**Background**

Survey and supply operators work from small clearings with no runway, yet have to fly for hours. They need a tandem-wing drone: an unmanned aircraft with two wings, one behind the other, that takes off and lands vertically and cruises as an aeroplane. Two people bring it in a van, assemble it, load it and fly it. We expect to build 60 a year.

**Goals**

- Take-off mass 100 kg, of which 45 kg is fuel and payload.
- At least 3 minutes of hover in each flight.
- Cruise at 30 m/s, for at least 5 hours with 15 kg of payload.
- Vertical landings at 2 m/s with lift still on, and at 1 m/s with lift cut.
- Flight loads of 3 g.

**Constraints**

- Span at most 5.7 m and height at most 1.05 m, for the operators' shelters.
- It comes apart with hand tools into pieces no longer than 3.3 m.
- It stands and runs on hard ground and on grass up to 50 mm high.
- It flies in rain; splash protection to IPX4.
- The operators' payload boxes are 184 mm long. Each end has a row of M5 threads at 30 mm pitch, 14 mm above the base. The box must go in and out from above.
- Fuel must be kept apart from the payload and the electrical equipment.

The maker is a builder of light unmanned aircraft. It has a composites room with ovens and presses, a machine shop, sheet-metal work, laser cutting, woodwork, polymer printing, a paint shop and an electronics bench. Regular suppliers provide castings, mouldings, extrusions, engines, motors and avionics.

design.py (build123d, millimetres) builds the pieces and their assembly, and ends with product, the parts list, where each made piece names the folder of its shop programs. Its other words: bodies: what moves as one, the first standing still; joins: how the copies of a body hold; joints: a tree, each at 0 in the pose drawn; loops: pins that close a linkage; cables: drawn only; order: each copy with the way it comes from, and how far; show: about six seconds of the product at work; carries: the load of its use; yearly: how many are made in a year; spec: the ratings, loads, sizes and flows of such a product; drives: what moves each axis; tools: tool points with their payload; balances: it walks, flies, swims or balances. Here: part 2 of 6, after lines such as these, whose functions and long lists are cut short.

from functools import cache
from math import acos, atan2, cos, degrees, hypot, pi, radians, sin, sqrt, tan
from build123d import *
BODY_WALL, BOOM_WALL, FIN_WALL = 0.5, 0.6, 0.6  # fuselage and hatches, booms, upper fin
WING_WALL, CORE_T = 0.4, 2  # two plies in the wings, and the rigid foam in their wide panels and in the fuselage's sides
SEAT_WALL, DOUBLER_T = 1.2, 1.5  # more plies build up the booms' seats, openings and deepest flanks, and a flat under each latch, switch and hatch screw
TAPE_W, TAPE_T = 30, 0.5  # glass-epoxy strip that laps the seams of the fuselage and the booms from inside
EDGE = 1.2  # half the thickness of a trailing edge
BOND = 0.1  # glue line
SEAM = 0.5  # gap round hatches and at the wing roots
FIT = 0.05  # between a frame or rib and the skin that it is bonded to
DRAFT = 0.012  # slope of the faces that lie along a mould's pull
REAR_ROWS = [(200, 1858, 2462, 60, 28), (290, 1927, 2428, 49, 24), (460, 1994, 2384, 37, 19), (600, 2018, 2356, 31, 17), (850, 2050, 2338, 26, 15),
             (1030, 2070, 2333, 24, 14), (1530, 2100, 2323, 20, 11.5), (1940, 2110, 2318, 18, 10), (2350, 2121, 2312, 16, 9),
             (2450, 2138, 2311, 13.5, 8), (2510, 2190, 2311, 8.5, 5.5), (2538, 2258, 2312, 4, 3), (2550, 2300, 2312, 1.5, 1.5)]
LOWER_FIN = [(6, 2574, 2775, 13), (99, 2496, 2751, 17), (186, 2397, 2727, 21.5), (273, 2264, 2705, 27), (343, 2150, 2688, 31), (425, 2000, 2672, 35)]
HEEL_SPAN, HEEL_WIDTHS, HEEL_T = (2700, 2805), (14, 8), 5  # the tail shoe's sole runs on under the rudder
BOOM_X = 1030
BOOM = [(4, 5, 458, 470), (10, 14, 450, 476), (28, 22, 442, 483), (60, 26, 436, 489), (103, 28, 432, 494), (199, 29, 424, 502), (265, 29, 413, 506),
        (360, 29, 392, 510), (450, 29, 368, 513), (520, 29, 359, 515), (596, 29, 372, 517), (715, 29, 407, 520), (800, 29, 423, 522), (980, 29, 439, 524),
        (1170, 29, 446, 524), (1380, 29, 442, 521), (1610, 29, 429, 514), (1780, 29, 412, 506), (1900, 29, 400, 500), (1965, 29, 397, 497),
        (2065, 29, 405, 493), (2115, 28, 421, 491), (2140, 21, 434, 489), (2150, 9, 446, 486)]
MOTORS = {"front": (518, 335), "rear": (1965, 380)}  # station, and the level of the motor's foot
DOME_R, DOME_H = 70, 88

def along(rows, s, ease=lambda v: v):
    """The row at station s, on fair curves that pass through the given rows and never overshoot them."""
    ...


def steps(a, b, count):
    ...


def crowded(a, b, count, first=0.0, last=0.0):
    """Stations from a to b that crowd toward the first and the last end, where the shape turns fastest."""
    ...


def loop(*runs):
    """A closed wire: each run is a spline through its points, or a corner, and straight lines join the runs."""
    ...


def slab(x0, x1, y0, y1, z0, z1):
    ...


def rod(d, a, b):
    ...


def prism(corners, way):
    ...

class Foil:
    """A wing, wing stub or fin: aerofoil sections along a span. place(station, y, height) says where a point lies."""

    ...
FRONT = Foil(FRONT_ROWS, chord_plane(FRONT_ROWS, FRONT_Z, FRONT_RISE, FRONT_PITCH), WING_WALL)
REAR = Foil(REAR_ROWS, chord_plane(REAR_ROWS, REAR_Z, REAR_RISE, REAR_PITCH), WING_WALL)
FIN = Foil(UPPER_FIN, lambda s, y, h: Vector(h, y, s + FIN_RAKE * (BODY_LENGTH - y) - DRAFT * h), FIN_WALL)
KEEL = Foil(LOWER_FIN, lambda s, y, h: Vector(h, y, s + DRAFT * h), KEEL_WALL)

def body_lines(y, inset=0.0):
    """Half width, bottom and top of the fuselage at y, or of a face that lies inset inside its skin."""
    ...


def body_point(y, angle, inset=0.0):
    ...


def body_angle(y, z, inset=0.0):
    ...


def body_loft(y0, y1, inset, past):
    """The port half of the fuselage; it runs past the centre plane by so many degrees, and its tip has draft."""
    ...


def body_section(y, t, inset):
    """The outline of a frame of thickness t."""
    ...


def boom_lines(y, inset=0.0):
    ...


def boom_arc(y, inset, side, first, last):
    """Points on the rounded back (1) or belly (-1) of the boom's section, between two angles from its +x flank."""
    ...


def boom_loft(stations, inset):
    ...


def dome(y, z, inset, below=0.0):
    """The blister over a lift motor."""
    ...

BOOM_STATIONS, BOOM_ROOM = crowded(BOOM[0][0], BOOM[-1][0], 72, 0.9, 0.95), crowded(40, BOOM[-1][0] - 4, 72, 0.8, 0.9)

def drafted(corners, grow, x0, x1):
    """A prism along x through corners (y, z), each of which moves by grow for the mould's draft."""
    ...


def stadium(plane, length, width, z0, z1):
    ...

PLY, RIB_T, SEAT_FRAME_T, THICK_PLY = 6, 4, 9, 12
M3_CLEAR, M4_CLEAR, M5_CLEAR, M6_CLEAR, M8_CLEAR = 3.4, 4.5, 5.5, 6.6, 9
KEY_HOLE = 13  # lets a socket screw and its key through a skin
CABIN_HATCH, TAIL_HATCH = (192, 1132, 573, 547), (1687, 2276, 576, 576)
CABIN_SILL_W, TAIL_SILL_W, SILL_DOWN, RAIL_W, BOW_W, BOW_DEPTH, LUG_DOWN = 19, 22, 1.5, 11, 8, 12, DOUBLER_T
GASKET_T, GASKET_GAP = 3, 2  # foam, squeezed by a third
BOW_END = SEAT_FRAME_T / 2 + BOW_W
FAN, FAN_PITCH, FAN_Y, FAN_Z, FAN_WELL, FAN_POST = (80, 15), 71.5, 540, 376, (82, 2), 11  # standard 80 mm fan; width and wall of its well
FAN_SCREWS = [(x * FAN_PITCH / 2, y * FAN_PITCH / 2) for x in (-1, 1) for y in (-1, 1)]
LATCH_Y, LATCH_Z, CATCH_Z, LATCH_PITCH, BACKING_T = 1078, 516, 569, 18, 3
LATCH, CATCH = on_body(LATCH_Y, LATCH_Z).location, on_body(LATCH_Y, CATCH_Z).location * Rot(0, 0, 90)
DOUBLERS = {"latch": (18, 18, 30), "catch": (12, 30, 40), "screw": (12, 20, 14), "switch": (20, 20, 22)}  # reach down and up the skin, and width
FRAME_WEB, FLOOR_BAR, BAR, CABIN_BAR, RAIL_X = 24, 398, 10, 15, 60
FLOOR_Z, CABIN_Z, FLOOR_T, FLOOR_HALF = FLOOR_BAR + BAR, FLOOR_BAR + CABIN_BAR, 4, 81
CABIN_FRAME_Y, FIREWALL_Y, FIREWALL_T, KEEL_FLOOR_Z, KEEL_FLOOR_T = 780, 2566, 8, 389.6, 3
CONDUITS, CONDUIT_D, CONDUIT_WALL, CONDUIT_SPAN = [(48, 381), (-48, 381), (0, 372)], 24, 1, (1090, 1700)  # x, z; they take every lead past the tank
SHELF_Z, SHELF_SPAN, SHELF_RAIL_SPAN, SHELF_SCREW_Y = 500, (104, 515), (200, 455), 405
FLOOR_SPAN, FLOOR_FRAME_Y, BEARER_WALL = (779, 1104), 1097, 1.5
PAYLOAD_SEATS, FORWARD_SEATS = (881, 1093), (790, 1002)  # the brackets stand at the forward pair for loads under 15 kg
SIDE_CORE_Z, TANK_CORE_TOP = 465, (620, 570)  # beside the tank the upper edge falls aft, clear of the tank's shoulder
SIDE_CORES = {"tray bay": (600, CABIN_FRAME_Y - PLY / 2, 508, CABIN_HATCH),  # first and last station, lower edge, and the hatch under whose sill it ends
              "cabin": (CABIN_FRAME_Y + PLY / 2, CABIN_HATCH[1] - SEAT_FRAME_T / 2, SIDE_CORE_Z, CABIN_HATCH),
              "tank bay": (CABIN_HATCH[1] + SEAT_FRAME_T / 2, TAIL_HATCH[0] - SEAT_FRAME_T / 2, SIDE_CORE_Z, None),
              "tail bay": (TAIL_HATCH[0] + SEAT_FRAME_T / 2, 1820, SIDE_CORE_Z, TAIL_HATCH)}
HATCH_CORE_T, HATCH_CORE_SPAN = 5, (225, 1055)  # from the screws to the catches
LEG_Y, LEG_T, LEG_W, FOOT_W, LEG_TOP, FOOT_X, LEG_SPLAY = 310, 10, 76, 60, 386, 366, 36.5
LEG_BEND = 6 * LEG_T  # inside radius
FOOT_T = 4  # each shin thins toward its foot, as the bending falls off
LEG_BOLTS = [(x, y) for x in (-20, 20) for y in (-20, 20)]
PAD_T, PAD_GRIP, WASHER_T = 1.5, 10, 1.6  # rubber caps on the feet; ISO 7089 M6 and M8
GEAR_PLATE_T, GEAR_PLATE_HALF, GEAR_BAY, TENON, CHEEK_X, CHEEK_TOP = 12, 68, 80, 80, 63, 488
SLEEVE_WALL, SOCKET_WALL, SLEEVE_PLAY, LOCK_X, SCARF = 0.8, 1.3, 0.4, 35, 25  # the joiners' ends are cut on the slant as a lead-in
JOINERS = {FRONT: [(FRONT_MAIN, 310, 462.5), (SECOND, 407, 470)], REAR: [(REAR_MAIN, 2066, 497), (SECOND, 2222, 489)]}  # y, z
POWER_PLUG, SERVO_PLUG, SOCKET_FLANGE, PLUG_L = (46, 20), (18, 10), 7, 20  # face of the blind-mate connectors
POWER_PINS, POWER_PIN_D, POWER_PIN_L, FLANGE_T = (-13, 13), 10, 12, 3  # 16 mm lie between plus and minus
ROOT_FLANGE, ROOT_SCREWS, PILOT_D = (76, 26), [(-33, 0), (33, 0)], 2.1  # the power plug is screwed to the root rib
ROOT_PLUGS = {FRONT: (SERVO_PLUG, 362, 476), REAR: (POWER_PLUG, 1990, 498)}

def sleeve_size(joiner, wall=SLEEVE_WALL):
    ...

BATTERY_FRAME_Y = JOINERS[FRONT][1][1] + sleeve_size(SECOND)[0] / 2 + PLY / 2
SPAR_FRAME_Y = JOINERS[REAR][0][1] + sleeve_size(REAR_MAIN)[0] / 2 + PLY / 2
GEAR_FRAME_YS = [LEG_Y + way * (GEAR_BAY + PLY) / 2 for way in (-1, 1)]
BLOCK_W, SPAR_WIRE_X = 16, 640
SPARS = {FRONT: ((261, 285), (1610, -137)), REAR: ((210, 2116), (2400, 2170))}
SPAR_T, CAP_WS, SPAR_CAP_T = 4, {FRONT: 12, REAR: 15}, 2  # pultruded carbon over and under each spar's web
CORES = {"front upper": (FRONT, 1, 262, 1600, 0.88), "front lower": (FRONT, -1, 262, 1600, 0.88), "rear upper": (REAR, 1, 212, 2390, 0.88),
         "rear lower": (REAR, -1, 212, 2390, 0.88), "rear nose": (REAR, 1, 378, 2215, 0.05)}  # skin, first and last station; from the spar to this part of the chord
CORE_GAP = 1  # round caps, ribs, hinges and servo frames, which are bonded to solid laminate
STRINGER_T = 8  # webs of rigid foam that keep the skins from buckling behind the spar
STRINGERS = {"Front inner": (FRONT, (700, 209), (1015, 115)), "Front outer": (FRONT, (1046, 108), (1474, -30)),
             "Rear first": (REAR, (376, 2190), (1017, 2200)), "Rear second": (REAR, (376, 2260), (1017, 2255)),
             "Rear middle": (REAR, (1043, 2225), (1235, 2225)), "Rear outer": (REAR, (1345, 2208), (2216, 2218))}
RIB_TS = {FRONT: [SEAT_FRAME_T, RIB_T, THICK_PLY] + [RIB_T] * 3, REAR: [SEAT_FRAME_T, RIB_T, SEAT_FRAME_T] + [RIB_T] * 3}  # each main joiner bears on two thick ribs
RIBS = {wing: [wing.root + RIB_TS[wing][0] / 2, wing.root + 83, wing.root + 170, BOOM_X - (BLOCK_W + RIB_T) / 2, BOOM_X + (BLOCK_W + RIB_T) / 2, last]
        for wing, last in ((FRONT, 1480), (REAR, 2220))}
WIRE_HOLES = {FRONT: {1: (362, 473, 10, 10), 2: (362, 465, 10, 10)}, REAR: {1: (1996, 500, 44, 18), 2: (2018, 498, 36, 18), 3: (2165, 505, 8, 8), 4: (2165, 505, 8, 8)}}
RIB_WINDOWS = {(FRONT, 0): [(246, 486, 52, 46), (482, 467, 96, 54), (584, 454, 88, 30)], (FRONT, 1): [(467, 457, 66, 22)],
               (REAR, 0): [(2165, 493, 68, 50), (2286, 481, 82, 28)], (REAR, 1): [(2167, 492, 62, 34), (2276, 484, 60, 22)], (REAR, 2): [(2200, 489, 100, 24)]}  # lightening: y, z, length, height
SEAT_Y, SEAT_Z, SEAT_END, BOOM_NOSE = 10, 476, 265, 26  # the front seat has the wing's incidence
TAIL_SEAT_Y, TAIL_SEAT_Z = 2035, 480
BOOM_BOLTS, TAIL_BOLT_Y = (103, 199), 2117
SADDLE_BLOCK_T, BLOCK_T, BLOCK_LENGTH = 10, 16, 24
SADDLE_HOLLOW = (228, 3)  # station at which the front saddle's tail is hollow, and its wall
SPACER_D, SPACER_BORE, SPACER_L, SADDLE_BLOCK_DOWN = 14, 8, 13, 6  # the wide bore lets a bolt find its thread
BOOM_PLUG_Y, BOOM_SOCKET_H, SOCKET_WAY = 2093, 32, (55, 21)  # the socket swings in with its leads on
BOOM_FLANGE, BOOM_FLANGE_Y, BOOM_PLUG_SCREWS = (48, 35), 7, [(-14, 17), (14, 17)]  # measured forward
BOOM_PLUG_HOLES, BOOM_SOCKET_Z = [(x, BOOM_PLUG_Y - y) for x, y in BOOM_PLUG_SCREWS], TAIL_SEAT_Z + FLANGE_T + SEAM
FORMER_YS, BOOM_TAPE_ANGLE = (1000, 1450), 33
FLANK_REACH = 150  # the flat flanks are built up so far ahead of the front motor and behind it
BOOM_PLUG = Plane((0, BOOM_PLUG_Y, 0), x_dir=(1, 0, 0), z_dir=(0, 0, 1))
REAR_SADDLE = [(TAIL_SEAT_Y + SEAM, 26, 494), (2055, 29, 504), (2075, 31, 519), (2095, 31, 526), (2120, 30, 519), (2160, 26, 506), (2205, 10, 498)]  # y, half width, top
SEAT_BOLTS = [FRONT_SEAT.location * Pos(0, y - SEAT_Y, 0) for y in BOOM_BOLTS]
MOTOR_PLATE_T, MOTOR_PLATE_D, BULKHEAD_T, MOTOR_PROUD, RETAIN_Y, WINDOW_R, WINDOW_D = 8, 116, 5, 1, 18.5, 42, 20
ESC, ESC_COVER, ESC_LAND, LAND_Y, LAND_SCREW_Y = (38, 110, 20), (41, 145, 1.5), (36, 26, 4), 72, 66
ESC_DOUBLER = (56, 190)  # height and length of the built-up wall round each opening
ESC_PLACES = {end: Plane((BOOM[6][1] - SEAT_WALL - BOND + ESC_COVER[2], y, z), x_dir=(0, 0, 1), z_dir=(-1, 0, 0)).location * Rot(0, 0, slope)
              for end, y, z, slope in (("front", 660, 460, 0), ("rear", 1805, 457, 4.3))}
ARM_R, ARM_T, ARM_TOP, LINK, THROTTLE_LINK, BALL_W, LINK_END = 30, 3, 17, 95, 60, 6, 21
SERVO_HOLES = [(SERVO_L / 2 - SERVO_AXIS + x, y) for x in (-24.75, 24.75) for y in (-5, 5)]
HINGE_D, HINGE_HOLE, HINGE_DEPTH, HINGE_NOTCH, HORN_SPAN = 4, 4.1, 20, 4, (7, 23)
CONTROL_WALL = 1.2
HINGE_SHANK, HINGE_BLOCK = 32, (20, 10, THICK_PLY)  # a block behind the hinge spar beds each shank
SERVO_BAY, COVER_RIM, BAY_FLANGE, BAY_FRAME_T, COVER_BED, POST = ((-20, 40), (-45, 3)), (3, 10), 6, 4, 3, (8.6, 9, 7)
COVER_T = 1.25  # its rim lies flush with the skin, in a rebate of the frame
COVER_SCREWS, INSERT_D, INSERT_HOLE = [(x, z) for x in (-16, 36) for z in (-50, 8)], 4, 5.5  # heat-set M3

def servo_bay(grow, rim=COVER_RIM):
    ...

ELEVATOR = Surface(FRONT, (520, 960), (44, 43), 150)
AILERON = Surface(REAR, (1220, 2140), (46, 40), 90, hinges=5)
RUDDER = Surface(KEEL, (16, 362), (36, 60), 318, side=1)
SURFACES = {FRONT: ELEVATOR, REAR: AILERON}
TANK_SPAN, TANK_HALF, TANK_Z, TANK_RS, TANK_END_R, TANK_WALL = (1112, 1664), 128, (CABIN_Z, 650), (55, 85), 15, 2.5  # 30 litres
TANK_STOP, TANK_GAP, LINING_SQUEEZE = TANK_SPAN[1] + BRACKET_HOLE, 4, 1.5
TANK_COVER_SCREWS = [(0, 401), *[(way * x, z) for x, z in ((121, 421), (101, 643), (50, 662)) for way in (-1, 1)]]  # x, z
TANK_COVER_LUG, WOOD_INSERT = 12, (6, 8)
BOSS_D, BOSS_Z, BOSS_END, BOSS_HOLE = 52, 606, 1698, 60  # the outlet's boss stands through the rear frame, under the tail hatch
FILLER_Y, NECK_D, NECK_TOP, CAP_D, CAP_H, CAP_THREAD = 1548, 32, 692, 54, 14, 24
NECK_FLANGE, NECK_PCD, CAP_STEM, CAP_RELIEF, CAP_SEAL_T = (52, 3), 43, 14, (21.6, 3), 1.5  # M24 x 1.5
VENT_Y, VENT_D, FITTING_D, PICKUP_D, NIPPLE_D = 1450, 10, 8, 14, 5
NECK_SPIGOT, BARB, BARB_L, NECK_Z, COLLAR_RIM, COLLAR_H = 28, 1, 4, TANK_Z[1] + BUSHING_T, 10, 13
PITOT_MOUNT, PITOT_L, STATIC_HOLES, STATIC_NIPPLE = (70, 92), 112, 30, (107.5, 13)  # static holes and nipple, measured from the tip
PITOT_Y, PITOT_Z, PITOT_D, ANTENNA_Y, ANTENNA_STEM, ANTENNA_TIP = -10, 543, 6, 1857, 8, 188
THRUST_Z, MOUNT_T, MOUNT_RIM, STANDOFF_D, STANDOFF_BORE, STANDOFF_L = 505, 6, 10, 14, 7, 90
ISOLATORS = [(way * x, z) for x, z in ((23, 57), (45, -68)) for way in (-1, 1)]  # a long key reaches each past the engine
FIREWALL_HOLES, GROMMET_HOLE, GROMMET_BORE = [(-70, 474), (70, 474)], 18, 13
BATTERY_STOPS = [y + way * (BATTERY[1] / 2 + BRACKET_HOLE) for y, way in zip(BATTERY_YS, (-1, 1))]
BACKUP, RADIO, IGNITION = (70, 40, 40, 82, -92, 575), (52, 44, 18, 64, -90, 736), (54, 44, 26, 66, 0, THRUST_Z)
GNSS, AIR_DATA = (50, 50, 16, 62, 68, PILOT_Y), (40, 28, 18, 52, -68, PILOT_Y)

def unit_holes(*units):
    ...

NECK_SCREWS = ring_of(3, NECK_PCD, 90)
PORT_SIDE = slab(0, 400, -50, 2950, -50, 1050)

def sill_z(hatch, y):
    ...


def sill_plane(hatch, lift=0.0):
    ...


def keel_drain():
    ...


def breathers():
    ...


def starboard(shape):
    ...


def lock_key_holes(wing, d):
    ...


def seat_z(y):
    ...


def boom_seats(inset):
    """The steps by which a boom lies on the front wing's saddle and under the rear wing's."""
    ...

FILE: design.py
@cache
def boom_forms():
    tail, flank, motor = BOOM[-1][0], BOOM[6][1], MOTORS["front"][0]
    with BuildPart() as outside:
        add(boom_loft(BOOM_STATIONS, 0))
        add(boom_seats(0), mode=Mode.SUBTRACT)
        add(drafted([(tail - 0.5, 400), (tail + 9, 400), (tail + 9, 520), (tail - 0.5, 520)], [(-1, 0), (0, 0), (0, 0), (-1, 0)], -20, 50), mode=Mode.SUBTRACT)
        for y, z in MOTORS.values():
            add(dome(y, z, 0))
    with BuildPart() as inside:
        add(boom_loft(BOOM_ROOM, BOOM_WALL))
        add(boom_seats(SEAT_WALL), mode=Mode.SUBTRACT)
        add(slab(flank - SEAT_WALL, flank, motor - FLANK_REACH, motor + FLANK_REACH, 300, 560), mode=Mode.SUBTRACT)
        with Locations(*[place * Pos(0, 0, ESC_COVER[2] - BOND) for place in ESC_PLACES.values()]):
            Box(*ESC_DOUBLER, SEAT_WALL, align=(Align.CENTER, Align.CENTER, Align.MAX), mode=Mode.SUBTRACT)
        add(drafted([(tail - 5, 400), (tail + 9, 400), (tail + 9, 520), (tail - 5, 520)], [(-1, 0), (0, 0), (0, 0), (-1, 0)], -20, 50), mode=Mode.SUBTRACT)
        for y, z in MOTORS.values():
            add(dome(y, z, BOOM_WALL, 2))
            add([rod(KEY_HOLE, (0, y + way * RETAIN_Y, 470), (0, y + way * RETAIN_Y, 530)) for way in (-1, 1)])
        for at in SEAT_BOLTS:
            add([rod(d, (at * Pos(0, 0, z0)).position, (at * Pos(0, 0, z1)).position) for d, z0, z1 in ((M6_CLEAR, -2, 6), (KEY_HOLE, 10, 50))])
        add(rod(M6_CLEAR, (0, TAIL_BOLT_Y, TAIL_SEAT_Z - 8), (0, TAIL_BOLT_Y, TAIL_SEAT_Z + 2)))
        add(stadium(BOOM_PLUG, *(v + 2 * FIT for v in POWER_PLUG), TAIL_SEAT_Z - 8, TAIL_SEAT_Z + 2))
    return outside.part, inside.part


def controller_openings():
    rim = lambda z: Pos(0, 0, z) * Wire.make_rect(*(v + 2 * (SEAM - DRAFT * z) for v in ESC_COVER[:2]))
    return [Solid.make_loft([place * rim(z) for z in (-6, 6)], True) for place in ESC_PLACES.values()]


@cache
def boom_half():
    outside, inside = boom_forms()
    with BuildPart() as shell:
        add(outside)
        add(inside, mode=Mode.SUBTRACT)
        add(PORT_SIDE, mode=Mode.INTERSECT)
        with Locations((*BOOM_PLUG_HOLES[1], TAIL_SEAT_Z)):
            Hole(M3_CLEAR / 2, SEAT_WALL + 1)
    return shell.part


@cache
def make_boom_left_shell():
    with BuildPart() as shell:
        add(boom_half())
        add(controller_openings(), mode=Mode.SUBTRACT)
    return shell.part


@cache
def make_boom_right_shell():
    return starboard(boom_half())


# ---------------------------------------------------------------- seam strips
# Each is bonded into the first half and stands out as a ledge, on which the second half is lined up and bonded.
TAPE_LEVELS = (BOND, BOND + TAPE_T)
UNDER_TAPE, UNDER_BOOM_TAPE = (wall + TAPE_LEVELS[1] + FIT for wall in (BODY_WALL, BOOM_WALL))


def body_strip(y0, y1, side, width=TAPE_W, holes=()):
    """Under the back (1) or on the belly (-1) of the fuselage."""
    def section(y):
        reach = acos(width / 2 / body_lines(y)[0]) * 180 / pi
        outer, inner = ([body_point(y, side * a, BODY_WALL + under) for a in steps(reach, 180 - reach, 6)] for under in TAPE_LEVELS)
        return loop(outer, inner[::-1])
    with BuildPart() as strip:
        add(Solid.make_loft([section(t * t) for t in steps(sqrt(y0), sqrt(y1), 24)]))
        if holes:
            add(holes, mode=Mode.SUBTRACT)
    return strip.part


def make_nose_belly_strip():
    return body_strip(30, GEAR_FRAME_YS[0] - PLY / 2 - SEAM, -1)


def make_nose_back_strip():
    return body_strip(PITOT_MOUNT[1] + SEAM, CABIN_HATCH[0] - SEAT_FRAME_T / 2 - SEAM, 1)


def make_belly_strip():
    return body_strip(GEAR_FRAME_YS[1] + PLY / 2 + SEAM, 2120, -1, holes=[*breathers(), rod(ANTENNA_STEM + BOND, (0, ANTENNA_Y, 335), (0, ANTENNA_Y, 370))])


def make_tank_back_strip():
    holes = [rod(d + 2 * BOND, (0, y, 660), (0, y, 715)) for y, d in ((FILLER_Y, NECK_FLANGE[0]), (VENT_Y, VENT_D))]
    return body_strip(CABIN_HATCH[1] + SEAT_FRAME_T / 2 + SEAM, TAIL_HATCH[0] - SEAT_FRAME_T / 2 - SEAM, 1, 80, holes)


def boom_strip(y0, y1, side, holes=()):
    def section(y):
        outer, inner = (boom_arc(y, BOOM_WALL + under, side, 90 - BOOM_TAPE_ANGLE, 90 + BOOM_TAPE_ANGLE) for under in TAPE_LEVELS)
        return loop(outer, inner[::-1])
    with BuildPart() as strip:
        add(Solid.make_loft([section(y) for y in BOOM_ROOM]))
        add(slab(-TAPE_W, TAPE_W, y0, y1, 300, 560), mode=Mode.INTERSECT)
        if holes:
            add(holes, mode=Mode.SUBTRACT)
    return strip.part


@cache
def make_boom_back_strip():
    wide = KEY_HOLE + 3  # the key holes' plugs catch under the shells, not under the strip
    keys = [rod(wide, (0, y + way * RETAIN_Y, 470), (0, y + way * RETAIN_Y, 530)) for y, _ in MOTORS.values() for way in (-1, 1)]
    keys += [rod(wide, (at * Pos(0, 0, 10)).position, (at * Pos(0, 0, 50)).position) for at in SEAT_BOLTS]
    return boom_strip(80, TAIL_SEAT_Y - 3, 1, keys)


@cache
def make_boom_belly_strip():
    return boom_strip(MOTORS["front"][0] + DOME_R, MOTORS["rear"][0] - DOME_R - 3, -1)


@cache
def make_boom_chin_strip():
    return boom_strip(SEAT_END + 5, MOTORS["front"][0] - DOME_R, -1)


# ---------------------------------------------------------------- saddles and shoe
def saddle_hollow():
    """The tail of the front saddle, behind the wing, is open toward the boom's step."""
    start, wall = SADDLE_HOLLOW

    def section(y):
        belly = boom_arc(y, wall, -1, 0, 180)
        return loop(belly, *[[Vector(end.X, y, seat_z(y) - wall)] for end in (belly[-1], belly[0])])
    return Solid.make_loft([section(y) for y in steps(start, SEAT_END, 3)])


@cache
def make_port_front_saddle():
    def over_wing(x):
        top = [FRONT.place(x, y, h + BOND) for y, h in (FRONT.skin(x, t, 1) for t in steps(0.02, 1, 12))]
        return loop(top, [top[-1] + Vector(0, 1, -70)], [top[0] + Vector(0, -1, -70)])
    with BuildPart() as saddle:
        add(boom_loft([y for y in BOOM_STATIONS if y < SEAT_END + 90], 0))
        add(prism([(0, y, z) for y, z in ((-20, 380), (SEAT_END - SEAM, 380), (SEAT_END - SEAM, seat_z(SEAT_END - SEAM)), (BOOM_NOSE - SEAM, seat_z(BOOM_NOSE - SEAM)),
                                          (BOOM_NOSE - SEAM, 520), (-20, 520))], (50, 0, 0)), mode=Mode.INTERSECT)
        mirror(about=Plane.YZ)
        add(Solid.make_loft([over_wing(BOOM_X + x) for x in (-35, 0, 35)]).translate((-BOOM_X, 0, 0)), mode=Mode.SUBTRACT)
        for at, d in zip(SEAT_BOLTS, (SPACER_D + 2 * BOND, M6_CLEAR)):
            with Locations(at):
                Cylinder(d / 2, 90, mode=Mode.SUBTRACT)
        with BuildSketch(Plane(SEAT_BOLTS[1]).offset(-SADDLE_BLOCK_DOWN)):  # pocket for the saddle block
            Rectangle(BLOCK_W + 2 * BOND, BLOCK_LENGTH + 2 * BOND)
        extrude(amount=-50, mode=Mode.SUBTRACT)
        add(saddle_hollow(), mode=Mode.SUBTRACT)
    return saddle.part


def make_starboard_front_saddle():
    return starboard(make_port_front_saddle())


@cache
def make_port_rear_saddle():
    def section(y):
        half, top = along(REAR_SADDLE, y)
        return loop([(half * cos(a), y, TAIL_SEAT_Z - 4 + (top - TAIL_SEAT_Z + 4) * sin(a) ** 0.8) for a in steps(0, 3.14, 12)])
    grown = Foil([(x, lead - BOND, trail, up + BOND, down + BOND) for x, lead, trail, up, down in REAR_ROWS], REAR.place, 0)
    with BuildPart() as saddle:
        add(Solid.make_loft([section(y) for y in steps(REAR_SADDLE[0][0], REAR_SADDLE[-1][0], 12)]))
        split(bisect_by=Plane.XY.offset(TAIL_SEAT_Z))
        add(grown.whole(steps(BOOM_X - 40, BOOM_X + 40, 4)).translate((-BOOM_X, 0, 0)), mode=Mode.SUBTRACT)
        add(slab(-40, 40, TAIL_BOLT_Y - 14, TAIL_BOLT_Y + 60, 508, 540), mode=Mode.SUBTRACT)  # ends the cuff before it runs out to nothing
        add(rod(SPACER_D + 2 * BOND, (0, TAIL_BOLT_Y, 470), (0, TAIL_BOLT_Y, 505)), mode=Mode.SUBTRACT)
        add(stadium(BOOM_PLUG, *SOCKET_WAY, 470, 502), mode=Mode.SUBTRACT)
        with BuildSketch(Plane.XY.offset(BOOM_SOCKET_Z + FLANGE_T)):  # recess for the flanges of plug and socket
            with Locations((0, BOOM_PLUG_Y - BOOM_FLANGE_Y)):
                RectangleRounded(SOCKET_WAY[0], BOOM_FLANGE[1] + 2 * SEAM, 3)
        extrude(amount=-10, mode=Mode.SUBTRACT)
        with Locations(*[(x, y, BOOM_SOCKET_Z + FLANGE_T) for x, y in BOOM_PLUG_HOLES]):
            Hole(INSERT_D / 2, INSERT_HOLE)
    return saddle.part


def make_starboard_rear_saddle():
    return starboard(make_port_rear_saddle())


def make_pitot_mount():
    start, end = PITOT_MOUNT
    with BuildPart() as mount:
        add(body_loft(start - 10, end + 10, BODY_WALL + FIT, 10))
        add(slab(0, 18, start, end, PITOT_Z - 8, PITOT_Z + 40), mode=Mode.INTERSECT)
        mirror(about=Plane.YZ)
        add(rod(PITOT_D + BOND, (0, start, PITOT_Z), (0, end, PITOT_Z)), mode=Mode.SUBTRACT)
    return mount.part


def skin_collar(y, d, boss=0):
    """Guides a fitting through the fuselage's back, and keeps rain and spilt fuel out."""
    top = round(body_lines(y)[2])
    ends = (0, y, top - COLLAR_H), (0, y, top + COLLAR_H)
    with BuildPart() as collar:
        add(body_loft(y - 60, y + 60, UNDER_TAPE, 20))
        add(rod(max(d, boss) + 2 * COLLAR_RIM, *ends), mode=Mode.INTERSECT)
        add(PORT_SIDE, mode=Mode.INTERSECT)
        mirror(about=Plane.YZ)
        if boss:  # stands through the skin, and takes the screws of the neck
            add(rod(boss, ends[0], (0, y, NECK_TOP - NECK_FLANGE[1])))
            with Locations((0, y, NECK_TOP - NECK_FLANGE[1])), Locations(*NECK_SCREWS):
                Hole(INSERT_D / 2, INSERT_HOLE)
        add(rod(d + 2 * BOND, *ends), mode=Mode.SUBTRACT)
    return collar.part


def make_filler_collar():
    return skin_collar(FILLER_Y, NECK_D, NECK_FLANGE[0])


def make_vent_collar():
    return skin_collar(VENT_Y, VENT_D)


def make_fan_well():
    """Stands on the belly round the outlet holes, so that all the fan's air goes overboard."""
    width, wall = FAN_WELL
    with BuildPart() as well:
        add(body_loft(FAN_Y - width, FAN_Y + width, UNDER_TAPE, 20))
        add(slab(0, width / 2, FAN_Y - width / 2, FAN_Y + width / 2, 340, FAN_Z), mode=Mode.INTERSECT)
        mirror(about=Plane.YZ)
        with BuildSketch(Plane((0, FAN_Y, FAN_Z))):
            Rectangle(width - 2 * wall, width - 2 * wall)
            with Locations(*FAN_SCREWS):
                RectangleRounded(FAN_POST, FAN_POST, 2, mode=Mode.SUBTRACT)
        extrude(amount=-40, mode=Mode.SUBTRACT)
        with Locations((0, FAN_Y, FAN_Z)), Locations(*FAN_SCREWS):
            Hole(2.5, 8)  # for heat-set M4 inserts
    return well.part

def make_tail_shoe():
    grown = lambda by: Foil([(z, lead - 1.4 * by, trail + 4 * by, half + by) for z, lead, trail, half in LOWER_FIN], lambda s, y, h: Vector(h, y, s), 0)
    with BuildPart() as shoe:
        add(grown(2).whole(steps(0, 160, 5)))
        add(grown(BOND).whole(steps(KEEL.root - BOND, 165, 5)), mode=Mode.SUBTRACT)
        with BuildSketch(Plane.YZ):
            with BuildLine():
                ThreePointArc((2490, 30), (2600, 124), (2740, 146))
                Polyline((2740, 146), (2800, 146), (2800, 200), (2400, 200), (2400, 30), (2490, 30))
            make_face()
        extrude(amount=40, both=True, mode=Mode.SUBTRACT)
        add(keel_drain(), mode=Mode.SUBTRACT)
        split(bisect_by=Plane(RUDDER.plane.from_local_coords((RUDDER.front - 1, 0, 0)), z_dir=-RUDDER.plane.x_dir))
        with BuildSketch():
            Polygon(*[(way * HEEL_WIDTHS[k] / 2, HEEL_SPAN[k]) for way, k in ((-1, 0), (1, 0), (1, 1), (-1, 1))], align=None)
        extrude(amount=HEEL_T)
    return shoe.part


# ---------------------------------------------------------------- control surfaces and legs
def waisted(x0, x1, z0, z1):
    """A cut through a control surface that widens both ways from the mould's parting."""
    return Solid.make_loft([Wire.make_polygon([(x0 - g, y, z0 - g), (x1 + g, y, z0 - g), (x1 + g, y, z1 + g), (x0 - g, y, z1 + g)])
                            for y, g in ((-12, 18 * DRAFT), (0, 0), (12, 18 * DRAFT))], True)


@cache
def control_blank(surface):
    with BuildPart() as blade:
        for z, r, chord in zip((-1, surface.length + 1), surface.noses, surface.chords):
            with BuildSketch(Plane.XY.offset(z)):
                with BuildLine():
                    a = acos((r - EDGE) / chord)
                    ThreePointArc((r * cos(a), r * sin(a)), (-r, 0), (r * cos(a), -r * sin(a)))
                    Polyline((r * cos(a), -r * sin(a)), (chord - 0.1, -EDGE), (chord, 0), (chord - 0.1, EDGE), (r * cos(a), r * sin(a)))
                make_face()
        loft(ruled=True)
        add([waisted(-15, 80, -5, 0), waisted(-15, 80, surface.length, surface.length + 5)], mode=Mode.SUBTRACT)
        add(waisted(HORN_SPAN[0] - BOND, HORN_SPAN[1] + BOND, surface.drive - ARM_T - BOND, surface.drive + BOND), mode=Mode.SUBTRACT)
        for z in surface.hinges:
            add(waisted(-15, HINGE_NOTCH, z - HINGE_NOTCH, z + HINGE_NOTCH), mode=Mode.SUBTRACT)
    return blade.part


def hinge_seats(surface):
    return [rod(HINGE_HOLE, (HINGE_NOTCH - 1, 0, z), (HINGE_DEPTH, 0, z)) for z in surface.hinges]


@cache
def control_room(surface):
    """The inside of a control surface; it stays solid at its ends, its hinges and its horn."""
    with BuildPart() as room:
        for z, r, chord in zip((-1, surface.length + 1), surface.noses, surface.chords):
            high, low = r - CONTROL_WALL - 0.4, 8 * (r - EDGE) / chord + EDGE - CONTROL_WALL
            with BuildSketch(Plane.XY.offset(z)):
                with BuildLine():
                    ThreePointArc((2, high), (2.5 - high, 0), (2, -high))
                    Polyline((2, -high), (chord - 8, -low), (chord - 8, low), (2, high))
                make_face()
        loft(ruled=True)
        solid = [(-5, 3), (surface.length - 3, surface.length + 5), (surface.drive - ARM_T - 4, surface.drive + 4), *[(z - 7, z + 7) for z in surface.hinges]]
        add([waisted(-15, 80, *ends) for ends in solid], mode=Mode.SUBTRACT)
    return [*room.solids(), *hinge_seats(surface)]


def control_side(surface, side):
    return slab(-35, 80, *sorted((0, side * 35)), -30, surface.length + 30)


@cache
def control_half(surface, side):
    with BuildPart() as half:
        add(control_blank(surface))
        add(control_room(surface), mode=Mode.SUBTRACT)
        add(control_side(surface, side), mode=Mode.INTERSECT)
    return half.part


def make_elevator_first_half():
    return control_half(ELEVATOR, 1)


def make_elevator_second_half():
    return control_half(ELEVATOR, -1)


def make_aileron_first_half():
    return control_half(AILERON, 1)


def make_aileron_second_half():
    return control_half(AILERON, -1)


def make_rudder():
    with BuildPart() as blade:
        add(control_blank(RUDDER))
        add(hinge_seats(RUDDER), mode=Mode.SUBTRACT)
    return blade.part


@cache
def servo_cover(surface):
    seat, (wide, high, deep) = COVER_T, POST
    with BuildPart() as cover:
        add(surface.patch(servo_bay(0), 0, seat))
        add(surface.patch(servo_bay(-SEAM, (0, 0)), seat / 2, seat + COVER_BED))
        for x in {x for x, _ in SERVO_HOLES}:
            add(slab(x - wide / 2, x + wide / 2, surface.skin_at(x, -ARM_TOP, seat + 1).Y, high, -ARM_TOP - deep, -ARM_TOP))
        with Locations(*[(x, y, -ARM_TOP) for x, y in SERVO_HOLES]):
            Hole(INSERT_D / 2, INSERT_HOLE)
        with BuildSketch(Plane.XZ):  # the arm swings here
            with Locations((0, -ARM_T / 2)):
                SlotOverall(34, ARM_T + 3)
        extrude(amount=30, mode=Mode.SUBTRACT)
        with Locations(*surface.cover_screws()):
            Cylinder(M3_CLEAR / 2, 6, mode=Mode.SUBTRACT)
    return cover.part


@cache
def servo_frame(surface):
    seat, (x0, x1, z0, z1) = COVER_T, servo_bay(0, (0, 0))
    with BuildPart() as ring:
        add(surface.patch(servo_bay(BAY_FLANGE), surface.foil.wall + FIT, seat + BAY_FRAME_T))
        add(surface.patch(servo_bay(SEAM), -1, seat), mode=Mode.SUBTRACT)
        add(slab(x0, x1, -30, 0, z0, z1), mode=Mode.SUBTRACT)
        with Locations(*[at * Pos(0, 0, -seat - 1) for at in surface.cover_screws()]):
            Cylinder(INSERT_D + 0.3, INSERT_HOLE, align=(Align.CENTER, Align.CENTER, Align.MAX))
        with Locations(*surface.cover_screws()):
            Hole(INSERT_D / 2, seat + INSERT_HOLE)
    return ring.part


def make_port_elevator_servo_cover():
    return servo_cover(ELEVATOR)


def make_starboard_elevator_servo_cover():
    return starboard(servo_cover(ELEVATOR))


def make_port_aileron_servo_cover():
    return servo_cover(AILERON)


def make_starboard_aileron_servo_cover():
    return starboard(servo_cover(AILERON))


def make_rudder_servo_cover():
    return servo_cover(RUDDER)


def make_port_elevator_servo_frame():
    return servo_frame(ELEVATOR)


def make_starboard_elevator_servo_frame():
    return starboard(servo_frame(ELEVATOR))


def make_port_aileron_servo_frame():
    return servo_frame(AILERON)


def make_starboard_aileron_servo_frame():
    return starboard(servo_frame(AILERON))


def make_rudder_servo_frame():
    return servo_frame(RUDDER)


LEG_SLOPE = Vector(sin(radians(LEG_SPLAY)), -cos(radians(LEG_SPLAY)))  # down the port leg, seen from the front
KNEE_X = FOOT_X - LEG_TOP * tan(radians(LEG_SPLAY)) - (LEG_BEND + LEG_T) * tan(radians(90 - LEG_SPLAY) / 2)  # where the bend starts


def knee(r):
    """Start, middle and end of the port bend at radius r."""
    return [Vector(KNEE_X + r * cos(a), LEG_TOP - LEG_T - LEG_BEND + r * sin(a)) for a in steps(pi / 2, radians(LEG_SPLAY), 2)]


KNEE = knee(LEG_BEND + FOOT_T / 2)[-1]
SHIN = (KNEE.Y - FOOT_T / 2 - PAD_T) / -LEG_SLOPE.Y
FOOT = Plane((KNEE.X + SHIN * LEG_SLOPE.X, 0, KNEE.Y + SHIN * LEG_SLOPE.Y), x_dir=(-LEG_SLOPE.X, 0, -LEG_SLOPE.Y), z_dir=(-LEG_SLOPE.Y, 0, LEG_SLOPE.X))


def make_leg_bow():
    outer, inner = knee(LEG_BEND + LEG_T), knee(LEG_BEND)
    with BuildPart() as bow:
        with BuildSketch(Plane.XZ):
            with BuildLine():
                Line((0, LEG_TOP), outer[0])
                ThreePointArc(*outer)
                Polyline(outer[2], knee(LEG_BEND + FOOT_T)[2] + LEG_SLOPE * SHIN, inner[2] + LEG_SLOPE * SHIN, inner[2])
                ThreePointArc(*inner)
                Polyline(inner[0], (0, LEG_TOP - LEG_T), (0, LEG_TOP))
            make_face()
        extrude(amount=LEG_W / 2, both=True)
        with BuildSketch(FOOT):  # tapers from the knee to the foot
            Polygon((0, FOOT_W / 2), (SHIN, LEG_W / 2), (SHIN, LEG_W), (0, LEG_W), align=None)
            mirror(about=Plane.XZ)
        extrude(amount=LEG_T, both=True, mode=Mode.SUBTRACT)
        mirror(about=Plane.YZ)
        with Locations(*[(x, y, LEG_TOP) for x, y in LEG_BOLTS]):
            Hole(M6_CLEAR / 2, LEG_T)
    return bow.part


@cache
def make_foot_pad():
    with BuildPart() as pad:
        with BuildSketch(Plane.XZ):
            Circle(FOOT_T / 2 + PAD_T)
            Rectangle(PAD_GRIP, FOOT_T + 2 * PAD_T, align=(Align.MIN, Align.CENTER))
        extrude(amount=FOOT_W / 2 + PAD_T, both=True)
        fillet([e for e in pad.edges() if abs(e.center().Y) > FOOT_W / 2 and e.center().X < PAD_GRIP - BOND], 2 * PAD_T)
        Box(PAD_GRIP, FOOT_W + 4 * BOND, FOOT_T, align=(Align.MIN, Align.CENTER, Align.CENTER), mode=Mode.SUBTRACT)
    return pad.part


# ================================================================ plywood: frames, sills, ribs and spars
def frame_place(y):
    return Plane.XZ.offset(-y).location


@cache
def tank_section(grow=0.0):
    with BuildSketch() as section:
        with Locations((0, sum(TANK_Z) / 2)):
            Rectangle(2 * (TANK_HALF + grow), TANK_Z[1] - TANK_Z[0] + 2 * grow)
        for end, r in zip((0, -1), TANK_RS):
            fillet([v for v in section.vertices().group_by(Axis.Y)[end]], r + grow)
    return section.sketch


def frame(y, t=PLY, hatch=None, floor=FLOOR_BAR, wires=False, strip=True, room=None, crossbar=False, boss=False):
    """A ring frame; under a hatch it is open at the top and ends below the sills. The rails lie in notches of its floor."""
    with BuildSketch() as opening:
        add(room or body_section(y, t, FRAME_WEB))
        with Locations((0, floor)):
            Rectangle(400, 100, align=(Align.CENTER, Align.MAX), mode=Mode.SUBTRACT)
        if crossbar:  # carries the shelf's rails
            with Locations((0, SHELF_Z)):
                Rectangle(400, FRAME_WEB, align=(Align.CENTER, Align.MAX), mode=Mode.SUBTRACT)
        if boss:
            with Locations((0, BOSS_Z - BOSS_HOLE / 2 - FRAME_WEB / 2)):
                Rectangle(400, 200, align=(Align.CENTER, Align.MIN), mode=Mode.SUBTRACT)
            with Locations((0, BOSS_Z)):
                Circle(BOSS_HOLE / 2)
        for z in [FLOOR_BAR] * (floor > FLOOR_BAR) + [SHELF_Z - BAR] * crossbar:
            with Locations((-RAIL_X, z), (RAIL_X, z)):
                Rectangle(BAR + 2 * BOND, 30, align=(Align.CENTER, Align.MIN))
        if wires:
            with Locations(*CONDUITS):
                Circle(CONDUIT_D / 2 + BOND)
    with BuildSketch() as lap:
        with Locations((0, FLOOR_BAR)):
            Rectangle(TAPE_W + 2 * SEAM, 100, align=(Align.CENTER, Align.MAX))
        add(body_section(y, t, UNDER_TAPE), mode=Mode.SUBTRACT)
    with BuildPart() as ring:
        with BuildSketch():
            add(body_section(y, t, BODY_WALL + FIT))
            add(opening.sketch, mode=Mode.SUBTRACT)
            if strip:
                add(lap.sketch, mode=Mode.SUBTRACT)
            if hatch:
                with Locations((0, sill_z(hatch, y + t / 2) - SILL_DOWN - PLY - BOND)):
                    Rectangle(400, 300, align=(Align.CENTER, Align.MIN), mode=Mode.SUBTRACT)
        extrude(amount=t / 2, both=True)
    return ring.part


def make_nose_frame():
    return frame(CABIN_HATCH[0], SEAT_FRAME_T)


def make_battery_frame():
    return frame(BATTERY_FRAME_Y, hatch=CABIN_HATCH, floor=FLOOR_Z, crossbar=True)


def make_cabin_frame():
    return frame(CABIN_FRAME_Y, hatch=CABIN_HATCH, floor=FLOOR_Z, wires=True)


def make_floor_frame():
    """Carries the rear ends of the cabin rails and the front ends of the conduits."""
    with BuildSketch() as above:
        Rectangle(400, 1600)
    with BuildPart() as plate:
        add(frame(FLOOR_FRAME_Y, floor=FLOOR_Z, wires=True, room=above.sketch))
        with BuildSketch():  # lets a key reach the tank cover's lowest screw
            with Locations(TANK_COVER_SCREWS[0]):
                RectangleRounded(30, 20, 6)
        extrude(amount=PLY, both=True, mode=Mode.SUBTRACT)
    return plate.part


def make_front_tank_frame():
    """With the tank cover and the sealed conduits it shuts the cabin and the switchgear off from the fuel bays."""
    with BuildPart() as plate:
        add(frame(CABIN_HATCH[1], SEAT_FRAME_T, floor=CABIN_Z - 2 * BOND, wires=True, room=tank_section(TANK_GAP)))
        with Locations(*TANK_COVER_SCREWS):
            Hole(WOOD_INSERT[0] / 2)
    return plate.part


def make_rear_tank_frame():
    return frame(TAIL_HATCH[0], SEAT_FRAME_T, floor=FLOOR_Z, wires=True, boss=True)


def make_spar_frame():
    return frame(SPAR_FRAME_Y, hatch=TAIL_HATCH)


def make_tail_frame():
    return frame(TAIL_HATCH[1], SEAT_FRAME_T, strip=False)


def make_tank_lining():
    with BuildPart() as lining:
        with BuildSketch():
            add(tank_section(TANK_GAP - FIT))
            add(tank_section(-LINING_SQUEEZE), mode=Mode.SUBTRACT)
            with Locations((0, CABIN_Z + LINING_SQUEEZE + SEAM)):
                Rectangle(400, 100, align=(Align.CENTER, Align.MAX), mode=Mode.SUBTRACT)
                Rectangle(2 * FLOOR_HALF + BAR, 2 * BAR, mode=Mode.SUBTRACT)  # blunts its ends
        extrude(amount=STRINGER_T / 2, both=True)
    return lining.part


def gear_frame(y):
    with BuildPart() as plate:
        with BuildSketch():
            add(body_section(y, PLY, BODY_WALL + FIT))
            with Locations((0, SHELF_Z)):
                Rectangle(400, 300, align=(Align.CENTER, Align.MIN), mode=Mode.SUBTRACT)
            with Locations((0, LEG_TOP + GEAR_PLATE_T / 2)):  # mortise for the gear plate
                Rectangle(TENON + 2 * BOND, GEAR_PLATE_T + 2 * BOND, mode=Mode.SUBTRACT)
            with Locations((-RAIL_X, SHELF_Z - BAR), (RAIL_X, SHELF_Z - BAR)):
                Rectangle(BAR + 2 * BOND, 30, align=(Align.CENTER, Align.MIN), mode=Mode.SUBTRACT)
            with Locations((0, SHELF_Z - 45)):
                RectangleRounded(90, 50, 15, mode=Mode.SUBTRACT)
        extrude(amount=PLY / 2, both=True)
    return plate.part


def make_front_gear_frame():
    return gear_frame(GEAR_FRAME_YS[0])


def make_rear_gear_frame():
    return gear_frame(GEAR_FRAME_YS[1])


@cache
def make_gear_cheek():
    joiner, y, z = JOINERS[FRONT][0]
    with BuildPart() as cheek:
        with BuildSketch():
            with Locations((LEG_Y, LEG_TOP + GEAR_PLATE_T)):
                Rectangle(GEAR_BAY - BOND, CHEEK_TOP - LEG_TOP - GEAR_PLATE_T, align=(Align.CENTER, Align.MIN))
            with Locations((y, z)):
                Rectangle(*(v + 2 * BOND for v in sleeve_size(joiner)), mode=Mode.SUBTRACT)
        extrude(amount=PLY / 2, both=True)
    return cheek.part


def make_firewall():
    with BuildPart() as wall:
        with BuildSketch():
            add(body_section(FIREWALL_Y - FIREWALL_T / 2, FIREWALL_T, BODY_WALL + FIT))
            with Locations((0, KEEL_FLOOR_Z + FIT)):  # stands on the keel floor
                Rectangle(100, 20, align=(Align.CENTER, Align.MAX), mode=Mode.SUBTRACT)
        extrude(amount=FIREWALL_T / 2, both=True)
        with Locations(*[(x, THRUST_Z + z) for x, z in ISOLATORS]):
            Hole(M8_CLEAR / 2)
        with Locations(*[(way * IGNITION[3] / 2, THRUST_Z) for way in (-1, 1)]):
            Hole(2)  # M4
        with Locations(*FIREWALL_HOLES):
            Hole(GROMMET_HOLE / 2)
    return wall.part


def hatch_strip(hatch, lift, t, width, short, inset):
    """A strip that follows the side of the fuselage along a hatch's lower edge."""
    plane = sill_plane(hatch, lift)

    def reach(v):
        points = [plane.from_local_coords((0, v, z)) for z in (-t / 2, t / 2)]
        return min(body_point(p.Y, body_angle(p.Y, p.Z, inset), inset).X for p in points)

    edge = [(reach(v), v, 0) for v in crowded(short, hatch[1] - hatch[0] - short, 16, 0.6)]
    with BuildPart() as strip:
        with BuildSketch():
            add(Face(loop(edge, [(x - width, v, 0) for x, v, _ in edge[::-1]])))
        extrude(amount=t / 2, both=True)
    return strip.part


SILL_LIFT, RAIL_LIFT, GASKET_LIFT = -SILL_DOWN - PLY / 2, GASKET_GAP - SILL_DOWN + RIB_T / 2, GASKET_T / 2 - SILL_DOWN


@cache
def make_cabin_sill():
    return hatch_strip(CABIN_HATCH, SILL_LIFT, PLY, CABIN_SILL_W, SEAT_FRAME_T / 2 + 0.4, BODY_WALL + FIT)


@cache
def make_tail_sill():
    return hatch_strip(TAIL_HATCH, SILL_LIFT, PLY, TAIL_SILL_W, SEAT_FRAME_T / 2 + BOND, BODY_WALL + FIT)


@cache
def make_cabin_hatch_rail():
    return hatch_strip(CABIN_HATCH, RAIL_LIFT, RIB_T, RAIL_W, BOW_END + 1.5, BODY_WALL + FIT)


@cache
def make_tail_hatch_rail():
    return hatch_strip(TAIL_HATCH, RAIL_LIFT, RIB_T, RAIL_W, BOW_END + 1.5, BODY_WALL + FIT)


@cache
def make_cabin_gasket():
    return hatch_strip(CABIN_HATCH, GASKET_LIFT, GASKET_T, RAIL_W - 4, BOW_END + 0.6, BODY_WALL + 2.5)


@cache
def make_tail_gasket():
    return hatch_strip(TAIL_HATCH, GASKET_LIFT, GASKET_T, RAIL_W - 4, BOW_END + 0.6, BODY_WALL + 2.5)


FLOOR_SCREWS = (*PAYLOAD_SEATS, *FORWARD_SEATS)


def make_cabin_floor():
    with BuildPart() as floor:
        with BuildSketch():
            with Locations((0, sum(FLOOR_SPAN) / 2)):
                RectangleRounded(2 * FLOOR_HALF, FLOOR_SPAN[1] - FLOOR_SPAN[0], 4)
                RectangleRounded(80, 250, 20, mode=Mode.SUBTRACT)
            with Locations(*[(way * RAIL_X, y) for y in FLOOR_SCREWS for way in (-1, 1)]):
                Circle(M4_CLEAR / 2, mode=Mode.SUBTRACT)
        extrude(amount=FLOOR_T / 2, both=True)
    return floor.part


FIN_POST = Plane((0, FIREWALL_Y - FIREWALL_T - PLY / 2, 0), x_dir=(0, 0, 1), z_dir=(0, 1, 0))
KEEL_POST = Plane((0, 2620, 20), x_dir=(0, -330, 365), z_dir=(0, 365, 330))
KEEL_FLOOR = Plane((0, 0, KEEL_FLOOR_Z - KEEL_FLOOR_T / 2), x_dir=(0, 1, 0), z_dir=(0, 0, 1))


def web_plate(foil, plane, xs, t, under=0.0):
    outline = foil.web(plane, xs, t, under)
    with BuildPart() as plate:
        with BuildSketch():
            add(outline)
        extrude(amount=t / 2, both=True)
    return plate.part


def make_fin_post():
    return web_plate(FIN, FIN_POST, steps(576, 800, 10), PLY)


def make_keel_post():
    return web_plate(KEEL, KEEL_POST, steps(0, 485, 12), PLY)


def make_keel_floor():
    """Aluminium; it shuts the hollow of the keel under the firewall and the engine bay."""
    return web_plate(KEEL, KEEL_FLOOR, steps(FIREWALL_Y - FIREWALL_T, KEEL.hollow(KEEL_FLOOR_Z, 1)[1] - 1, 8), KEEL_FLOOR_T)


def upright(start, end):
    (x0, y0), (x1, y1) = start, end
    return Plane((x0, y0, 0), x_dir=(x1 - x0, y1 - y0, 0), z_dir=(y1 - y0, x0 - x1, 0))


def spar_plane(wing):
    return upright(*SPARS[wing])


def spar_stations(wing):
    (x0, y0), (x1, y1) = SPARS[wing]
    return crowded(0, hypot(x1 - x0, y1 - y0), 30, 0.7)


def spar_y(wing, x):
    return spar_plane(wing).from_local_coords((crossing(wing, x)[0], 0, 0)).Y


def crossing(wing, x):
    """Where the spar crosses station x: the length along it, the middle of its depth there, and its angle."""
    (x0, y0), (x1, y1) = SPARS[wing]
    angle = atan2(y1 - y0, x1 - x0)
    run = (x - x0) / cos(angle)
    return run, round(sum(wing.across(spar_plane(wing), run, SPAR_T)) / 2, 1), abs(angle)


@cache
def make_spar_cap(wing, face, side):
    """A straight strip, as it lies bonded to the upper (1) or the lower (-1) skin."""
    plane, half = spar_plane(wing), CAP_WS[wing] / 2

    def section(x):
        outer, inner = ([plane.from_local_coords((x, wing.meet(plane, x, z, face, wing.wall + FIT + under), z)) for z in (-half, 0, half)] for under in (0, SPAR_CAP_T))
        return loop(outer, inner[::-1])
    with BuildPart() as cap:
        add(Solid.make_loft([section(x) for x in spar_stations(wing)]))
    return cap.part if side > 0 else starboard(cap.part)


@cache
def make_skin_core(name, side):
    """Foam sheet, as it lies in a wing's skin; the inner ply, which runs over it, is drawn as one with the outer"""
    if side < 0:
        return starboard(make_skin_core(name, 1))
    wing, face, first, last, reach = CORES[name]
    control, up = SURFACES[wing], Vector(0, 0, face)

    def section(x):
        edge, beside = wing.at_chord(x, reach), (CAP_WS[wing] / 2 + CORE_GAP) / cos(crossing(wing, x)[2])
        ends = (spar_y(wing, x) + beside, edge) if edge > spar_y(wing, x) else (edge, spar_y(wing, x) - beside)
        outer, inner = ([wing.place(x, y, h) for y, h in wing.inside(x, *ends, face, wing.wall + FIT + under)] for under in (0, CORE_T))
        return loop(outer, inner[::-1])
    with BuildPart() as core:
        add(Solid.make_loft([section(x) for x in crowded(first, last, 44, 0.7)]))
        for k, (x, t) in enumerate(zip(RIBS[wing], RIB_TS[wing])):
            (y0, y1), half = rib_ends(wing, k), t / 2 + CORE_GAP
            add(slab(x - half, x + half + BLOCK_W * (k == 3), y0 - CORE_GAP, y1 + CORE_GAP, 380, 600), mode=Mode.SUBTRACT)
        add(control.cut_out(up, front=control.spar_back - THICK_PLY - CORE_GAP), mode=Mode.SUBTRACT)
        if face < 0:
            add(control.bay_cut(up, BAY_FLANGE + CORE_GAP), mode=Mode.SUBTRACT)
        else:
            add(lock_key_holes(wing, KEY_HOLE + 2 * CORE_GAP), mode=Mode.SUBTRACT)
    return core.part


def body_core(y0, y1, t, edges):
    """Foam sheet, as it lies in the fuselage's skin between the two angles that edges(y, inset) gives; the inner ply is drawn as one with the outer"""
    def section(y):
        outer, inner = ([body_point(y, a, inset) for a in steps(*edges(y, inset), 32)] for inset in (BODY_WALL + BOND, BODY_WALL + BOND + t))
        return loop(outer, inner[::-1])
    return Solid.make_loft([section(v * v) for v in steps(sqrt(y0), sqrt(y1), 24)])


@cache
def make_side_core(name, side):
    if side < 0:
        return starboard(make_side_core(name, 1))
    first, last, low, hatch = SIDE_CORES[name]
    top = lambda y: sill_z(hatch, y) - SILL_DOWN - PLY - CORE_GAP if hatch else sill_z((first, last, *TANK_CORE_TOP), y)
    down, up, width = DOUBLERS["latch"]
    with BuildPart() as core:
        add(body_core(first + CORE_GAP, last - CORE_GAP, CORE_T, lambda y, inset: [body_angle(y, z, inset) for z in (low, top(y))]))
        if first < LATCH_Y < last:
            with Locations(LATCH):
                Box(down + up + 2 * CORE_GAP, width + 2 * CORE_GAP, 20, mode=Mode.SUBTRACT)
    return core.part


def make_cabin_hatch_core():
    def edges(y, inset):
        rail = body_angle(y, sill_z(CABIN_HATCH, y) + RAIL_LIFT + RIB_T / 2 + CORE_GAP, inset)
        return rail, 180 - rail
    with BuildPart() as core:
        add(body_core(*HATCH_CORE_SPAN, HATCH_CORE_T, edges))
    return core.part


def spar(wing):
    outline = wing.web(spar_plane(wing), spar_stations(wing), SPAR_T, SPAR_CAP_T + FIT)
    with BuildPart() as web:
        with BuildSketch():
            add(outline)
            for x, t in zip(RIBS[wing][1:], RIB_TS[wing][1:]):  # halving joints with the ribs
                run, middle, angle = crossing(wing, x)
                with Locations((run, middle)):
                    Rectangle(t / cos(angle) + SPAR_T * tan(angle) + 2 * BOND, 60, align=(Align.CENTER, Align.MIN), mode=Mode.SUBTRACT)
            if wing is REAR:
                with Locations(crossing(wing, SPAR_WIRE_X)[:2]):
                    Circle(6, mode=Mode.SUBTRACT)
        extrude(amount=SPAR_T / 2, both=True)
    return web.part


@cache
def make_front_spar():
    return spar(FRONT)


@cache
def make_rear_spar():
    return spar(REAR)


def rib_ends(wing, k):
    x, t = RIBS[wing][k], RIB_TS[wing][k]
    ends = [wing.hollow(x + e, side) for e in (-t / 2, t / 2) for side in (1, -1)]
    y0, y1 = max(e[0] for e in ends) + (1.5 if k > 2 else 12 if k else 30 if wing is FRONT else 50), min(wing.at_chord(x, 0.8), *(e[1] - 2 for e in ends))
    if wing is REAR and k in (3, 4):  # their noses are left off for the boom's socket
        y0 = TAIL_BOLT_Y - BLOCK_LENGTH / 2
    return y0, y1


@cache
def rib(wing, k):
    """Rib k from the root: 0 the root rib, 1 and 2 at the ends of the sockets, 3 and 4 at the boom, 5 the outer one."""
    x, t = RIBS[wing][k], RIB_TS[wing][k]
    outline = wing.web(Plane.YZ.offset(x), crowded(*rib_ends(wing, k), 14, 0.85), t)
    with BuildPart() as plate:
        with BuildSketch():
            add(outline)
            if k:
                _, middle, angle = crossing(wing, x)
                y, wide = spar_y(wing, x), CAP_WS[wing] / cos(angle) + t * tan(angle) + 2 * BOND
                with Locations((y, middle)):
                    Rectangle(wide, 200, mode=Mode.SUBTRACT)  # the caps run through unbroken
                    add(wing.web(Plane.YZ.offset(x), steps(y - wide / 2 - 1, y + wide / 2 + 1, 3), t, SPAR_CAP_T + FIT).translate((-y, -middle, 0)))
                    Rectangle(SPAR_T / cos(angle) + t * tan(angle) + 2 * BOND, 60, align=(Align.CENTER, Align.MAX), mode=Mode.SUBTRACT)
            for joiner, y, z in JOINERS[wing]:
                if x < wing.root + joiner[3]:
                    with Locations((y, z)):
                        Rectangle(*(v + 2 * BOND for v in sleeve_size(joiner, SOCKET_WALL)), mode=Mode.SUBTRACT)
            size, at = ROOT_PLUGS[wing][0], ROOT_PLUGS[wing][1:]
            for y, z, w, h in [(*at, *(v + 2 * BOND for v in size))] if k == 0 else [WIRE_HOLES[wing][k]] if k in WIRE_HOLES[wing] else []:
                with Locations((y, z)):
                    SlotOverall(w, h, mode=Mode.SUBTRACT) if w > h else Circle(w / 2, mode=Mode.SUBTRACT)
            for y, z, w, h in RIB_WINDOWS.get((wing, k), ()):
                with Locations((y, z)):
                    SlotOverall(w, h, mode=Mode.SUBTRACT)
            if wing is REAR and k == 0:
                with Locations(at), Locations(*ROOT_SCREWS):
                    Circle(PILOT_D / 2, mode=Mode.SUBTRACT)
        extrude(amount=t / 2, both=True)
    return plate.part


def make_front_root_rib():
    return rib(FRONT, 0)


def make_front_second_rib():
    return rib(FRONT, 1)


def make_front_third_rib():
    return rib(FRONT, 2)


def make_front_inner_boom_rib():
    return rib(FRONT, 3)


def make_front_outer_boom_rib():
    return rib(FRONT, 4)


def make_front_tip_rib():
    return rib(FRONT, 5)


def make_rear_root_rib():
    return rib(REAR, 0)


def make_rear_second_rib():
    return rib(REAR, 1)


def make_rear_third_rib():
    return rib(REAR, 2)


def make_rear_inner_boom_rib():
    return rib(REAR, 3)


def make_rear_outer_boom_rib():
    return rib(REAR, 4)


def make_rear_tip_rib():
    return rib(REAR, 5)


@cache
def packing(wing, k):
    """Two of these fill the bay behind rib k from the main socket to the spar, and hand the joiner's load on to it."""
    (joiner, y, _), toward = JOINERS[wing][0], -1 if wing is FRONT else 1
    ends = [RIBS[wing][k + n] + way * (RIB_TS[wing][k + n] / 2 + FIT) for n, way in ((0, 1), (1, -1))]
    socket, spar_face = y + toward * (sleeve_size(joiner, SOCKET_WALL)[0] / 2 + FIT), toward * (SPAR_T / 2 + FIT) / cos(crossing(wing, ends[0])[2])
    corners = [(x, socket) for x in ends] + [(x, spar_y(wing, x) - spar_face) for x in ends[::-1]]
    with BuildPart() as plate:
        with BuildSketch():
            Polygon(*corners[::toward], align=None)
        extrude(amount=THICK_PLY / 2, both=True)
    return plate.part


def make_front_inner_packing():
    return packing(FRONT, 0)


def make_front_outer_packing():
    return packing(FRONT, 1)


def make_rear_inner_packing():
    return packing(REAR, 0)


def make_rear_outer_packing():
    return packing(REAR, 1)


@cache
def stringer(name):
    wing, start, end = STRINGERS[name]
    return web_plate(wing, upright(start, end), crowded(0, (Vector(end) - Vector(start)).length, 12, 0.4), STRINGER_T, CORE_T + FIT)


def make_front_inner_stringer():
    return stringer("Front inner")

def make_front_outer_stringer():
    return stringer("Front outer")


def make_rear_first_stringer():
    return stringer("Rear first")


def make_rear_second_stringer():
    return stringer("Rear second")


def make_rear_middle_stringer():
    return stringer("Rear middle")


def make_rear_outer_stringer():
    return stringer("Rear outer")


def hinge_spar(surface):
    outline = surface.foil.web(surface.spar, steps(0, surface.length, 10), RIB_T)
    with BuildPart() as web:
        with BuildSketch():
            add(outline)
            with Locations(*[(z, 0) for z in surface.hinges]):
                Circle(HINGE_HOLE / 2, mode=Mode.SUBTRACT)
        extrude(amount=RIB_T / 2, both=True)
    return web.part


@cache
def make_elevator_hinge_spar():
    return hinge_spar(ELEVATOR)


@cache
def make_aileron_hinge_spar():
    return hinge_spar(AILERON)


def make_rudder_post():
    return hinge_spar(RUDDER)


@cache
def make_hinge_block():
    with BuildPart() as block:
        with BuildSketch():
            Rectangle(*HINGE_BLOCK[:2])
            Circle(HINGE_HOLE / 2, mode=Mode.SUBTRACT)
        extrude(amount=HINGE_BLOCK[2] / 2, both=True)
    return block.part


@cache
def boom_former(y):
    def section(inset):
        faces = [[boom_arc(y + e, inset, side, *ends) for e in (-RIB_T / 2, RIB_T / 2)] for side, ends in ((1, (0, 180)), (-1, (180, 0)))]
        back, belly = (pick(arcs, key=lambda arc: arc[3].Z) for pick, arcs in zip((min, max), faces))
        arcs = [Edge.make_ellipse(arc[0].X * way, abs(arc[3].Z - arc[0].Z), Plane((0, arc[0].Z, 0)), *angles) for arc, way, angles in ((back, 1, (0, 180)), (belly, -1, (180, 360)))]
        return Face(Wire([*arcs, *[Edge.make_line((p.X, p.Z), (q.X, q.Z)) for p, q in ((back[0], belly[-1]), (back[-1], belly[0]))]]))
    _, low, high = boom_lines(y)
    with BuildSketch() as lap:
        with Locations((0, (low + high) / 2)):
            Rectangle(TAPE_W + 2 * SEAM, 200)
        add(section(UNDER_BOOM_TAPE), mode=Mode.SUBTRACT)
    with BuildPart() as former:
        with BuildSketch():
            add(section(BOOM_WALL + FIT))
            add(lap.sketch, mode=Mode.SUBTRACT)
            add(section(BAR), mode=Mode.SUBTRACT)
        extrude(amount=RIB_T / 2, both=True)
    return former.part


def make_boom_front_former():
    return boom_former(FORMER_YS[0])


def make_boom_rear_former():
    return boom_former(FORMER_YS[1])


# ================================================================ metal plates, with threads at their major diameter
@cache
def make_control_horn():
    near, far = HORN_SPAN
    with BuildPart() as horn:
        with BuildSketch():
            with BuildLine():
                Polyline((-4, 2.5 - ARM_R), (near, -11), (near, 2.5), (far, 2.5), (far, -9), (4, -2.5 - ARM_R))
                ThreePointArc((4, -2.5 - ARM_R), (-2.5, -4 - ARM_R), (-4, 2.5 - ARM_R))
            make_face()
        extrude(amount=ARM_T / 2, both=True)
        with Locations((0, -ARM_R)):
            Hole(1.5)
    return horn.part


def make_gear_plate():
    with BuildPart() as plate:
        with BuildSketch():
            Rectangle(2 * GEAR_PLATE_HALF, GEAR_BAY - BOND)
            Rectangle(TENON, GEAR_BAY + 2 * PLY)
            with GridLocations(92, 0, 2, 1):
                RectangleRounded(22, 44, 8, mode=Mode.SUBTRACT)
        extrude(amount=GEAR_PLATE_T / 2, both=True)
        with Locations(*LEG_BOLTS):
            Hole(3)
    return plate.part


SHELF_UNIT_HOLES = unit_holes(GNSS, AIR_DATA) + [(way * RAIL_X, BATTERY_STOPS[1]) for way in (-1, 1)]
